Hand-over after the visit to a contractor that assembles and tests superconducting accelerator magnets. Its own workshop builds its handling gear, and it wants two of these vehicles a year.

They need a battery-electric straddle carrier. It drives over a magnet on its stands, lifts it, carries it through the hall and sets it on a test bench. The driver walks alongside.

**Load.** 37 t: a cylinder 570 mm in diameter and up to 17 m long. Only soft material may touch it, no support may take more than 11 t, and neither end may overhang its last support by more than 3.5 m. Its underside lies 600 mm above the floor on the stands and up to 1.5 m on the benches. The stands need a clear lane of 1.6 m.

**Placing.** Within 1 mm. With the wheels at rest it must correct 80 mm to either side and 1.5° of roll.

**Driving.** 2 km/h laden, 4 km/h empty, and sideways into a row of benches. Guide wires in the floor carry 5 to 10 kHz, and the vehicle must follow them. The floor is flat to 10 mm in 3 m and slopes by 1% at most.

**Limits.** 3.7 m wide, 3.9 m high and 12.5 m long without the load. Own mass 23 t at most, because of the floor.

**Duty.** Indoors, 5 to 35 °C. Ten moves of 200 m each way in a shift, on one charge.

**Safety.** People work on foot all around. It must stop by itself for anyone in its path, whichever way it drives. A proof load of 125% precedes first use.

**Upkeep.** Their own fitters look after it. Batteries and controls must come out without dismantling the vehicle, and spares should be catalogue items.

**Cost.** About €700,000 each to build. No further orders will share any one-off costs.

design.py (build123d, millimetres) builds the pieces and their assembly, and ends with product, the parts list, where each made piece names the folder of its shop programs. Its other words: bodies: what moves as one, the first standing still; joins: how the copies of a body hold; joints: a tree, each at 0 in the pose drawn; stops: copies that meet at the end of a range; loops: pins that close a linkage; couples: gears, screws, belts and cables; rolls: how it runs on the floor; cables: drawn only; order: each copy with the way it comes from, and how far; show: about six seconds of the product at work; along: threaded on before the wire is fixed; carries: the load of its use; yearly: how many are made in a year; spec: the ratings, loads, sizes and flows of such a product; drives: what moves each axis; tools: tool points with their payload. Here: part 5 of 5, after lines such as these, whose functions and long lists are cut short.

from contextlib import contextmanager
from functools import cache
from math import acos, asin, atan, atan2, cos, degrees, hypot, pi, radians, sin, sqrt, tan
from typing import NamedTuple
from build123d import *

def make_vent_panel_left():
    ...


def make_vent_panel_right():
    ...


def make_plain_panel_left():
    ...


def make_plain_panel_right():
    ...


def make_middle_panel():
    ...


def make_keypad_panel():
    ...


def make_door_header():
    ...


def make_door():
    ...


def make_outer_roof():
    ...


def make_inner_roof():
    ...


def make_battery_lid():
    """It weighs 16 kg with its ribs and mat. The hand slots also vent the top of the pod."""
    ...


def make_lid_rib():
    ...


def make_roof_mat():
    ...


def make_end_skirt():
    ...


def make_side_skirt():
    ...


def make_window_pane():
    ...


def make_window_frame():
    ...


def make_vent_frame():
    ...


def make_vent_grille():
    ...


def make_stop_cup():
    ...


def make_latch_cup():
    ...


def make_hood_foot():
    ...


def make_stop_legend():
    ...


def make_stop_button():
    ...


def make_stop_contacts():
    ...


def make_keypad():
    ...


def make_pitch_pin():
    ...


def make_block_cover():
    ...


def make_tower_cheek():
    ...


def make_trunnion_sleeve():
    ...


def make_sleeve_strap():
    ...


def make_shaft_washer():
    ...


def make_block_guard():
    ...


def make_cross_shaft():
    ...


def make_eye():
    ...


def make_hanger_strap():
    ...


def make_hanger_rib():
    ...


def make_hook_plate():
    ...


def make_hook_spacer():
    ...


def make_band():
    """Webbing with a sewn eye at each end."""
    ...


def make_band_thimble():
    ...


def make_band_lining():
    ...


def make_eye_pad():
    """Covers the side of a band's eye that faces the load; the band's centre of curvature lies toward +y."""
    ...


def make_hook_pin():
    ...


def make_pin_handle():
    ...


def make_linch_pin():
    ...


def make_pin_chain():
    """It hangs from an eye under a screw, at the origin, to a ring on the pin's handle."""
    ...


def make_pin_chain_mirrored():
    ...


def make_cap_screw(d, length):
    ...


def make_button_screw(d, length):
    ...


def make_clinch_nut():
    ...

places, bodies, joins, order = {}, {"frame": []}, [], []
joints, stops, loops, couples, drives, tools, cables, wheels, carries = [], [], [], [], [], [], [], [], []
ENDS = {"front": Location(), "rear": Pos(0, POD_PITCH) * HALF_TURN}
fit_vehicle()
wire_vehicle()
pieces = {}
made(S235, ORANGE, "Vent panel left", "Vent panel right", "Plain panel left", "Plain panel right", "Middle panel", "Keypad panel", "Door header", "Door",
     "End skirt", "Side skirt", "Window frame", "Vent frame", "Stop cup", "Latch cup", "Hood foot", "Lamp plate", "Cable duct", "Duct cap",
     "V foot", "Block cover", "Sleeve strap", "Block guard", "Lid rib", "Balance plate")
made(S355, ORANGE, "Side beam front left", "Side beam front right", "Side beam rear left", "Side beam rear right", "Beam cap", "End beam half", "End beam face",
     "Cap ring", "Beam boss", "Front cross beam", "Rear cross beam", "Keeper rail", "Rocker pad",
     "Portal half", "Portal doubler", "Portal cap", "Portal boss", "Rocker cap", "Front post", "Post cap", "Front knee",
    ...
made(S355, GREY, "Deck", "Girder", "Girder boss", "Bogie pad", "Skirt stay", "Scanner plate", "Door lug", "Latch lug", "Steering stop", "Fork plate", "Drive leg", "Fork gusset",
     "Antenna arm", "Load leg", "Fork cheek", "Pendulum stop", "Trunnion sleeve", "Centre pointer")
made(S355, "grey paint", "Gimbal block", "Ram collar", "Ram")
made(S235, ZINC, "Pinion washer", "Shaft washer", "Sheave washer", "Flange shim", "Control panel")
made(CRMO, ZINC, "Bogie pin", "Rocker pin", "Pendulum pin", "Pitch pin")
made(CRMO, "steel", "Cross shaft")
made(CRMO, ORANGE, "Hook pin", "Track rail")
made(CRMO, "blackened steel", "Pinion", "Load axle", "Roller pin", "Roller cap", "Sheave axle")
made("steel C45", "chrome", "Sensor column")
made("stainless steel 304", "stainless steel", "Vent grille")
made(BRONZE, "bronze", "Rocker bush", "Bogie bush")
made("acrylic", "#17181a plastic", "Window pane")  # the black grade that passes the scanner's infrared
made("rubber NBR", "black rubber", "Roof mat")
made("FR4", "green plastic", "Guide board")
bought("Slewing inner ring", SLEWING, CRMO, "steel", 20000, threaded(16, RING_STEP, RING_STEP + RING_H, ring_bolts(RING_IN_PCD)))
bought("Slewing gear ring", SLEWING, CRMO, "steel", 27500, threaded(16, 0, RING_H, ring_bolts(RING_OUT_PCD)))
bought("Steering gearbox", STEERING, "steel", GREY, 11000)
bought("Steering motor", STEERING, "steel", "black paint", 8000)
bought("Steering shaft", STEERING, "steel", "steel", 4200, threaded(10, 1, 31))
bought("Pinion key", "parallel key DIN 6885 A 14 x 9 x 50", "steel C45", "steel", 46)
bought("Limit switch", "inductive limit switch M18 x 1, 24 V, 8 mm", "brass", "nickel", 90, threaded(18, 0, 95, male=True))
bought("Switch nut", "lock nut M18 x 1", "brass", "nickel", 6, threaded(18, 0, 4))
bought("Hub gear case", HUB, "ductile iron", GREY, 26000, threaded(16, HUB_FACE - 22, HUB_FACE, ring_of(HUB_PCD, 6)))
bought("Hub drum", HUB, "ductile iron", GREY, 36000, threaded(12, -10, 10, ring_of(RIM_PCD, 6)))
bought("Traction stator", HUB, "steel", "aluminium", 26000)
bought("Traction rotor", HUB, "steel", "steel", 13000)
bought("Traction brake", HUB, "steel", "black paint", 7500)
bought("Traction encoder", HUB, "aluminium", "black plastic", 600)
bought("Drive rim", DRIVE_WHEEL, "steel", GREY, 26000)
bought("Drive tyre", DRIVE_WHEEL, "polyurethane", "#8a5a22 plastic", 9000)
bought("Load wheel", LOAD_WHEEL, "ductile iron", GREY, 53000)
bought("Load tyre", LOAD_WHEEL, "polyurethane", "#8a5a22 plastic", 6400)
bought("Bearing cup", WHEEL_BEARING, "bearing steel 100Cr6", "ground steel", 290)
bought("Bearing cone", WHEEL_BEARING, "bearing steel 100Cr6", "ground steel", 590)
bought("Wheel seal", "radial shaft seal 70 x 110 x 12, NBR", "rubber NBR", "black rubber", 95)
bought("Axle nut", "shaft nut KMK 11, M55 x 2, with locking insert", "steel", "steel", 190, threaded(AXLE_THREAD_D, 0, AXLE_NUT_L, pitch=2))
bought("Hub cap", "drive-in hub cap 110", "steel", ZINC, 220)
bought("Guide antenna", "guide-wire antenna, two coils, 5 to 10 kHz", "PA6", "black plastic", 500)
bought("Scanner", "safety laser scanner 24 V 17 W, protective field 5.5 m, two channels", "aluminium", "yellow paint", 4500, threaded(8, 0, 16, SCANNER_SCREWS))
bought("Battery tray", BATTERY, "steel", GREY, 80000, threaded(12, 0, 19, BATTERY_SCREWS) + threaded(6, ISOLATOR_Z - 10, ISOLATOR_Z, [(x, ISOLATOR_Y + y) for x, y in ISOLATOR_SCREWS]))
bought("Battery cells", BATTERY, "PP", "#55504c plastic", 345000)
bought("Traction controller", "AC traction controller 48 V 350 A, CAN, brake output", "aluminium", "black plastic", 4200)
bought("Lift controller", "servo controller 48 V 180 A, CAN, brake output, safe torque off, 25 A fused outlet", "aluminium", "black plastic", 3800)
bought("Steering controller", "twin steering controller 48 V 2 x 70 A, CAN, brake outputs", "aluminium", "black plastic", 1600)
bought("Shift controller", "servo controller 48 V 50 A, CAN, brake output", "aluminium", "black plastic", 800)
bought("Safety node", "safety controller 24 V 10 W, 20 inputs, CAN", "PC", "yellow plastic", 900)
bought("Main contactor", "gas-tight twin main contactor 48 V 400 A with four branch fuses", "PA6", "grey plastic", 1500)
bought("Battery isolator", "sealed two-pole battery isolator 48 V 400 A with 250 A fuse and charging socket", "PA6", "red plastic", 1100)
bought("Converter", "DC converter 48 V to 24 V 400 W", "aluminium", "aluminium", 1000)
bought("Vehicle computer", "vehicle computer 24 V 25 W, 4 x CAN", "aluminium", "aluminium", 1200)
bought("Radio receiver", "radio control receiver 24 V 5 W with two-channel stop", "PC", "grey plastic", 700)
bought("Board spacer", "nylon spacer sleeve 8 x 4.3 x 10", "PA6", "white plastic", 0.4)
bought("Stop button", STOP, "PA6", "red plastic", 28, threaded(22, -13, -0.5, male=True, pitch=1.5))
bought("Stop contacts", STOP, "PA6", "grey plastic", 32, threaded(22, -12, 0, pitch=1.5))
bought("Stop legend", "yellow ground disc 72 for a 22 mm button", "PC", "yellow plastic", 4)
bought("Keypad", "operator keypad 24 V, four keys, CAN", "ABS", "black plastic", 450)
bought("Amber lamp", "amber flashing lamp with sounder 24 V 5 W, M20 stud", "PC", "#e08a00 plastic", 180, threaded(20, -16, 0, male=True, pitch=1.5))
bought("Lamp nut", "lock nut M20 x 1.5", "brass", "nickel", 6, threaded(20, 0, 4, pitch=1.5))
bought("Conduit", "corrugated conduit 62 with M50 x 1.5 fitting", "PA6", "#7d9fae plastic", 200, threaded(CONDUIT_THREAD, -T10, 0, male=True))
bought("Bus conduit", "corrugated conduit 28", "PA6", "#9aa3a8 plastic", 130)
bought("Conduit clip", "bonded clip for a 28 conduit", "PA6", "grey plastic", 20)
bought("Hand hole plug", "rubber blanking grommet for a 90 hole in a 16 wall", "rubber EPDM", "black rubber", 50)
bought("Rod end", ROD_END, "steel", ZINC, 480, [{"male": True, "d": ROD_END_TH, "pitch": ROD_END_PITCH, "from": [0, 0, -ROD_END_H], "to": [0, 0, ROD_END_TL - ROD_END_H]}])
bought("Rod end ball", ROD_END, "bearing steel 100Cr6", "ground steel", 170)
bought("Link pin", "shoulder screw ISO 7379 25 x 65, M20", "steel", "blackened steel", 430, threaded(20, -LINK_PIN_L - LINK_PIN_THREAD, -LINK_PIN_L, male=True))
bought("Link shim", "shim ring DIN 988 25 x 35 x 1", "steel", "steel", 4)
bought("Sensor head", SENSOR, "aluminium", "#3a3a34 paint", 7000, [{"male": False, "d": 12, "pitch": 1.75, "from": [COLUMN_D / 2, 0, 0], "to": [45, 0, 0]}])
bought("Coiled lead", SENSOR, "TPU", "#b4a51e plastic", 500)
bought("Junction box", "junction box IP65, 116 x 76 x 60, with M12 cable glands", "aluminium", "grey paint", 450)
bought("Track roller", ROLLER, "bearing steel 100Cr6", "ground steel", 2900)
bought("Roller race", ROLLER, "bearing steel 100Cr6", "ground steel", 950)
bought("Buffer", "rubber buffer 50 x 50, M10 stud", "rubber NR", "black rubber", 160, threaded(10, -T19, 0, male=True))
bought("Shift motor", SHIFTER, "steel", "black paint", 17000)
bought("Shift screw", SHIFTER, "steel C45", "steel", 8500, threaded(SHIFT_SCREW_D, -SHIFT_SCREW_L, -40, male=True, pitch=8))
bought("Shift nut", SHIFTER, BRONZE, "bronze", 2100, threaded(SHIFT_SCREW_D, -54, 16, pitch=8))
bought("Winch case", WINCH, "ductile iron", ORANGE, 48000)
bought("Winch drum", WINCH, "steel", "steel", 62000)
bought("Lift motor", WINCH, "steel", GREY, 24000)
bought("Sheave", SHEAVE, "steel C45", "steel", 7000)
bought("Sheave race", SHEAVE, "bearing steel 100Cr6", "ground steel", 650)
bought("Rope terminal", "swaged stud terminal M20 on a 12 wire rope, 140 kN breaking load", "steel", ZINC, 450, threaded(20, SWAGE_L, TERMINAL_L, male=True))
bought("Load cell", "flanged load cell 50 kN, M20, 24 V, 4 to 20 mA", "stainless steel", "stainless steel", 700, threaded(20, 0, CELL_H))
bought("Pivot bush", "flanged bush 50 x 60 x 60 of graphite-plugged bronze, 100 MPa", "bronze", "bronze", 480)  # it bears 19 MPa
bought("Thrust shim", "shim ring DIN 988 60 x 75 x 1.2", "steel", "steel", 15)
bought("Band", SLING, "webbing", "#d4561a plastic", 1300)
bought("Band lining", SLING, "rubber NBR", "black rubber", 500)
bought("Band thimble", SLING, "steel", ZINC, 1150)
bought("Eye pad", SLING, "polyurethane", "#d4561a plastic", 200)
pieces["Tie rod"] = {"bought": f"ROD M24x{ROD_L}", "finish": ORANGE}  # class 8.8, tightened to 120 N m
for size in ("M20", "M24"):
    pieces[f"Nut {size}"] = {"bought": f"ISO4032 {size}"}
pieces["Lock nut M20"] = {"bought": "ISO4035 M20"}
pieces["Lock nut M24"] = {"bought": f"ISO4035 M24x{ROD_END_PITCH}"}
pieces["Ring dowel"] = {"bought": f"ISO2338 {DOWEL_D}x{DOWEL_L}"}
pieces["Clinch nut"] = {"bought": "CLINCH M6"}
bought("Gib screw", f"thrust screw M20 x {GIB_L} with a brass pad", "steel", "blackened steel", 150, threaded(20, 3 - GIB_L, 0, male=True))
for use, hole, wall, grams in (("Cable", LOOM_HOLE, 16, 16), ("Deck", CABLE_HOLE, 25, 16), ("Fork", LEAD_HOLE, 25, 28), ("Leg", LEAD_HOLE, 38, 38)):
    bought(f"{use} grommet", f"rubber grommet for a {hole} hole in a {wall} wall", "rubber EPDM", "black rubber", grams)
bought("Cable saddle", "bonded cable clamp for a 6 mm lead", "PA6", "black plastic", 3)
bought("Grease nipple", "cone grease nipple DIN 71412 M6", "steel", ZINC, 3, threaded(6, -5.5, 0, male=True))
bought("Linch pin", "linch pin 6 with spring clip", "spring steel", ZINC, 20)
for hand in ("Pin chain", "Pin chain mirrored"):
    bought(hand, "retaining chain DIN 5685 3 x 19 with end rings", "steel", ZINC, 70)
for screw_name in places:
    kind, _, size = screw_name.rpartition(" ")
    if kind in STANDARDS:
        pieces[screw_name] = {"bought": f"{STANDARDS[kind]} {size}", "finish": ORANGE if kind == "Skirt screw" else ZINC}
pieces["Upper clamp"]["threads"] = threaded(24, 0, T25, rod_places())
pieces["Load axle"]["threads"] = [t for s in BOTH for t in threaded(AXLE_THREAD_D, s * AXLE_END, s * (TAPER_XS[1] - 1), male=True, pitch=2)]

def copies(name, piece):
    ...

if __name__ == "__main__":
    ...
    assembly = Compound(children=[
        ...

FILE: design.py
        *copies("Tower cheek", make_tower_cheek()),  # Tower cheek
        *copies("Trunnion sleeve", make_trunnion_sleeve()),  # Trunnion sleeve
        *copies("Sleeve strap", make_sleeve_strap()),  # Sleeve strap
        *copies("Block cover", make_block_cover()),  # Block cover
        *copies("Cap screw M16x30", make_cap_screw(16, 30)),  # Cap screw M16x30
        *copies("Cross shaft", make_cross_shaft()),  # Cross shaft
        *copies("Shaft washer", make_shaft_washer()),  # Shaft washer
        *copies("Hanger strap", make_hanger_strap()),  # Hanger strap
        *copies("Eye", make_eye()),  # Eye
        *copies("Hanger rib", make_hanger_rib()),  # Hanger rib
        *copies("Hook pin", make_hook_pin()),  # Hook pin
        *copies("Pin handle", make_pin_handle()),  # Pin handle
        *copies("Linch pin", make_linch_pin()),  # Linch pin
        *copies("Pin chain mirrored", make_pin_chain_mirrored()),  # Pin chain mirrored
        *copies("Hook plate", make_hook_plate()),  # Hook plate
        *copies("Hook spacer", make_hook_spacer()),  # Hook spacer
        *copies("Pin chain", make_pin_chain()),  # Pin chain
        *copies("Band thimble", make_band_thimble()),  # Band thimble
        *copies("Band", make_band()),  # Band
        *copies("Band lining", make_band_lining()),  # Band lining
        *copies("Eye pad", make_eye_pad()),  # Eye pad
        *copies("Pitch pin", make_pitch_pin()),  # Pitch pin
        *copies("Block guard", make_block_guard()),  # Block guard
        *copies("Outer roof", make_outer_roof()),  # Outer roof
        *copies("Vent panel right", make_vent_panel_right()),  # Vent panel right
        *copies("Hood foot", make_hood_foot()),  # Hood foot
        *copies("Vent frame", make_vent_frame()),  # Vent frame
        *copies("Vent grille", make_vent_grille()),  # Vent grille
        *copies("Vent panel left", make_vent_panel_left()),  # Vent panel left
        *copies("Door header", make_door_header()),  # Door header
        *copies("Middle panel", make_middle_panel()),  # Middle panel
        *copies("Keypad panel", make_keypad_panel()),  # Keypad panel
        *copies("Stop cup", make_stop_cup()),  # Stop cup
        *copies("Clinch nut", make_clinch_nut()),  # Clinch nut
        *copies("Stop legend", make_stop_legend()),  # Stop legend
        *copies("Stop button", make_stop_button()),  # Stop button
        *copies("Stop contacts", make_stop_contacts()),  # Stop contacts
        *copies("Keypad", make_keypad()),  # Keypad
        *copies("Button screw M6x16", make_button_screw(6, 16)),  # Button screw M6x16
        *copies("Roof mat", make_roof_mat()),  # Roof mat
        *copies("Battery lid", make_battery_lid()),  # Battery lid
        *copies("Lid rib", make_lid_rib()),  # Lid rib
        *copies("Cap screw M10x45", make_cap_screw(10, 45)),  # Cap screw M10x45
        *copies("Inner roof", make_inner_roof()),  # Inner roof
        *copies("Plain panel right", make_plain_panel_right()),  # Plain panel right
        *copies("Door", make_door()),  # Door
        *copies("Latch cup", make_latch_cup()),  # Latch cup
        *copies("Button screw M10x16", make_button_screw(10, 16)),  # Button screw M10x16
        *copies("End skirt", make_end_skirt()),  # End skirt
        *copies("Window pane", make_window_pane()),  # Window pane
        *copies("Window frame", make_window_frame()),  # Window frame
        *copies("Button screw M4x6", make_button_screw(4, 6)),  # Button screw M4x6
        *copies("Skirt screw M8x20", make_button_screw(8, 20)),  # Skirt screw M8x20
        *copies("Side skirt", make_side_skirt()),  # Side skirt
        *copies("Plain panel left", make_plain_panel_left()),  # Plain panel left
    ])


def spreaders(lift=0, shift=0, roll=0):
    return {f"{end} {axis}": value for end in ENDS for axis, value in (("lift", lift), ("shift", shift), ("roll", roll))}


STEERS = [d["joint"] for d in drives if d["joint"].endswith("steer")]
product = {
    "name": "Robotruck 37 t magnet transporter",
    "yearly": 2,
    "pieces": pieces,
    "bodies": bodies,
    "joins": joins,  # MAG fillets; the bevelled butts are welded right through and tested by ultrasound; panes, mats and saddles are bonded with polyurethane; screws and nuts take thread locker
    "joints": joints,
    "stops": stops,
    "loops": loops,
    "couples": couples,
    "drives": drives,
    "tools": tools,
    "rolls": {"along": [0, -1, 0], "wheels": wheels},
    "cables": cables,
    "order": order,
    "carries": carries,
    "show": [
        {"move": {"roll": 1500}, "seconds": 1.2},
        {"move": spreaders(lift=1300), "seconds": 1.2},
        {"move": spreaders(lift=1300, shift=90, roll=2), "seconds": 0.8},
        {"move": spreaders(lift=1300), "seconds": 0.6},
        {"move": spreaders(), "seconds": 1.2},
        {"move": {"roll": 0}, "seconds": 1},
        {"move": {steer: 90 for steer in STEERS}, "seconds": 1},
    ],
    "spec": {"size": [3485, 11360, 3490], "grams": 18e6, "volts": 48},
}
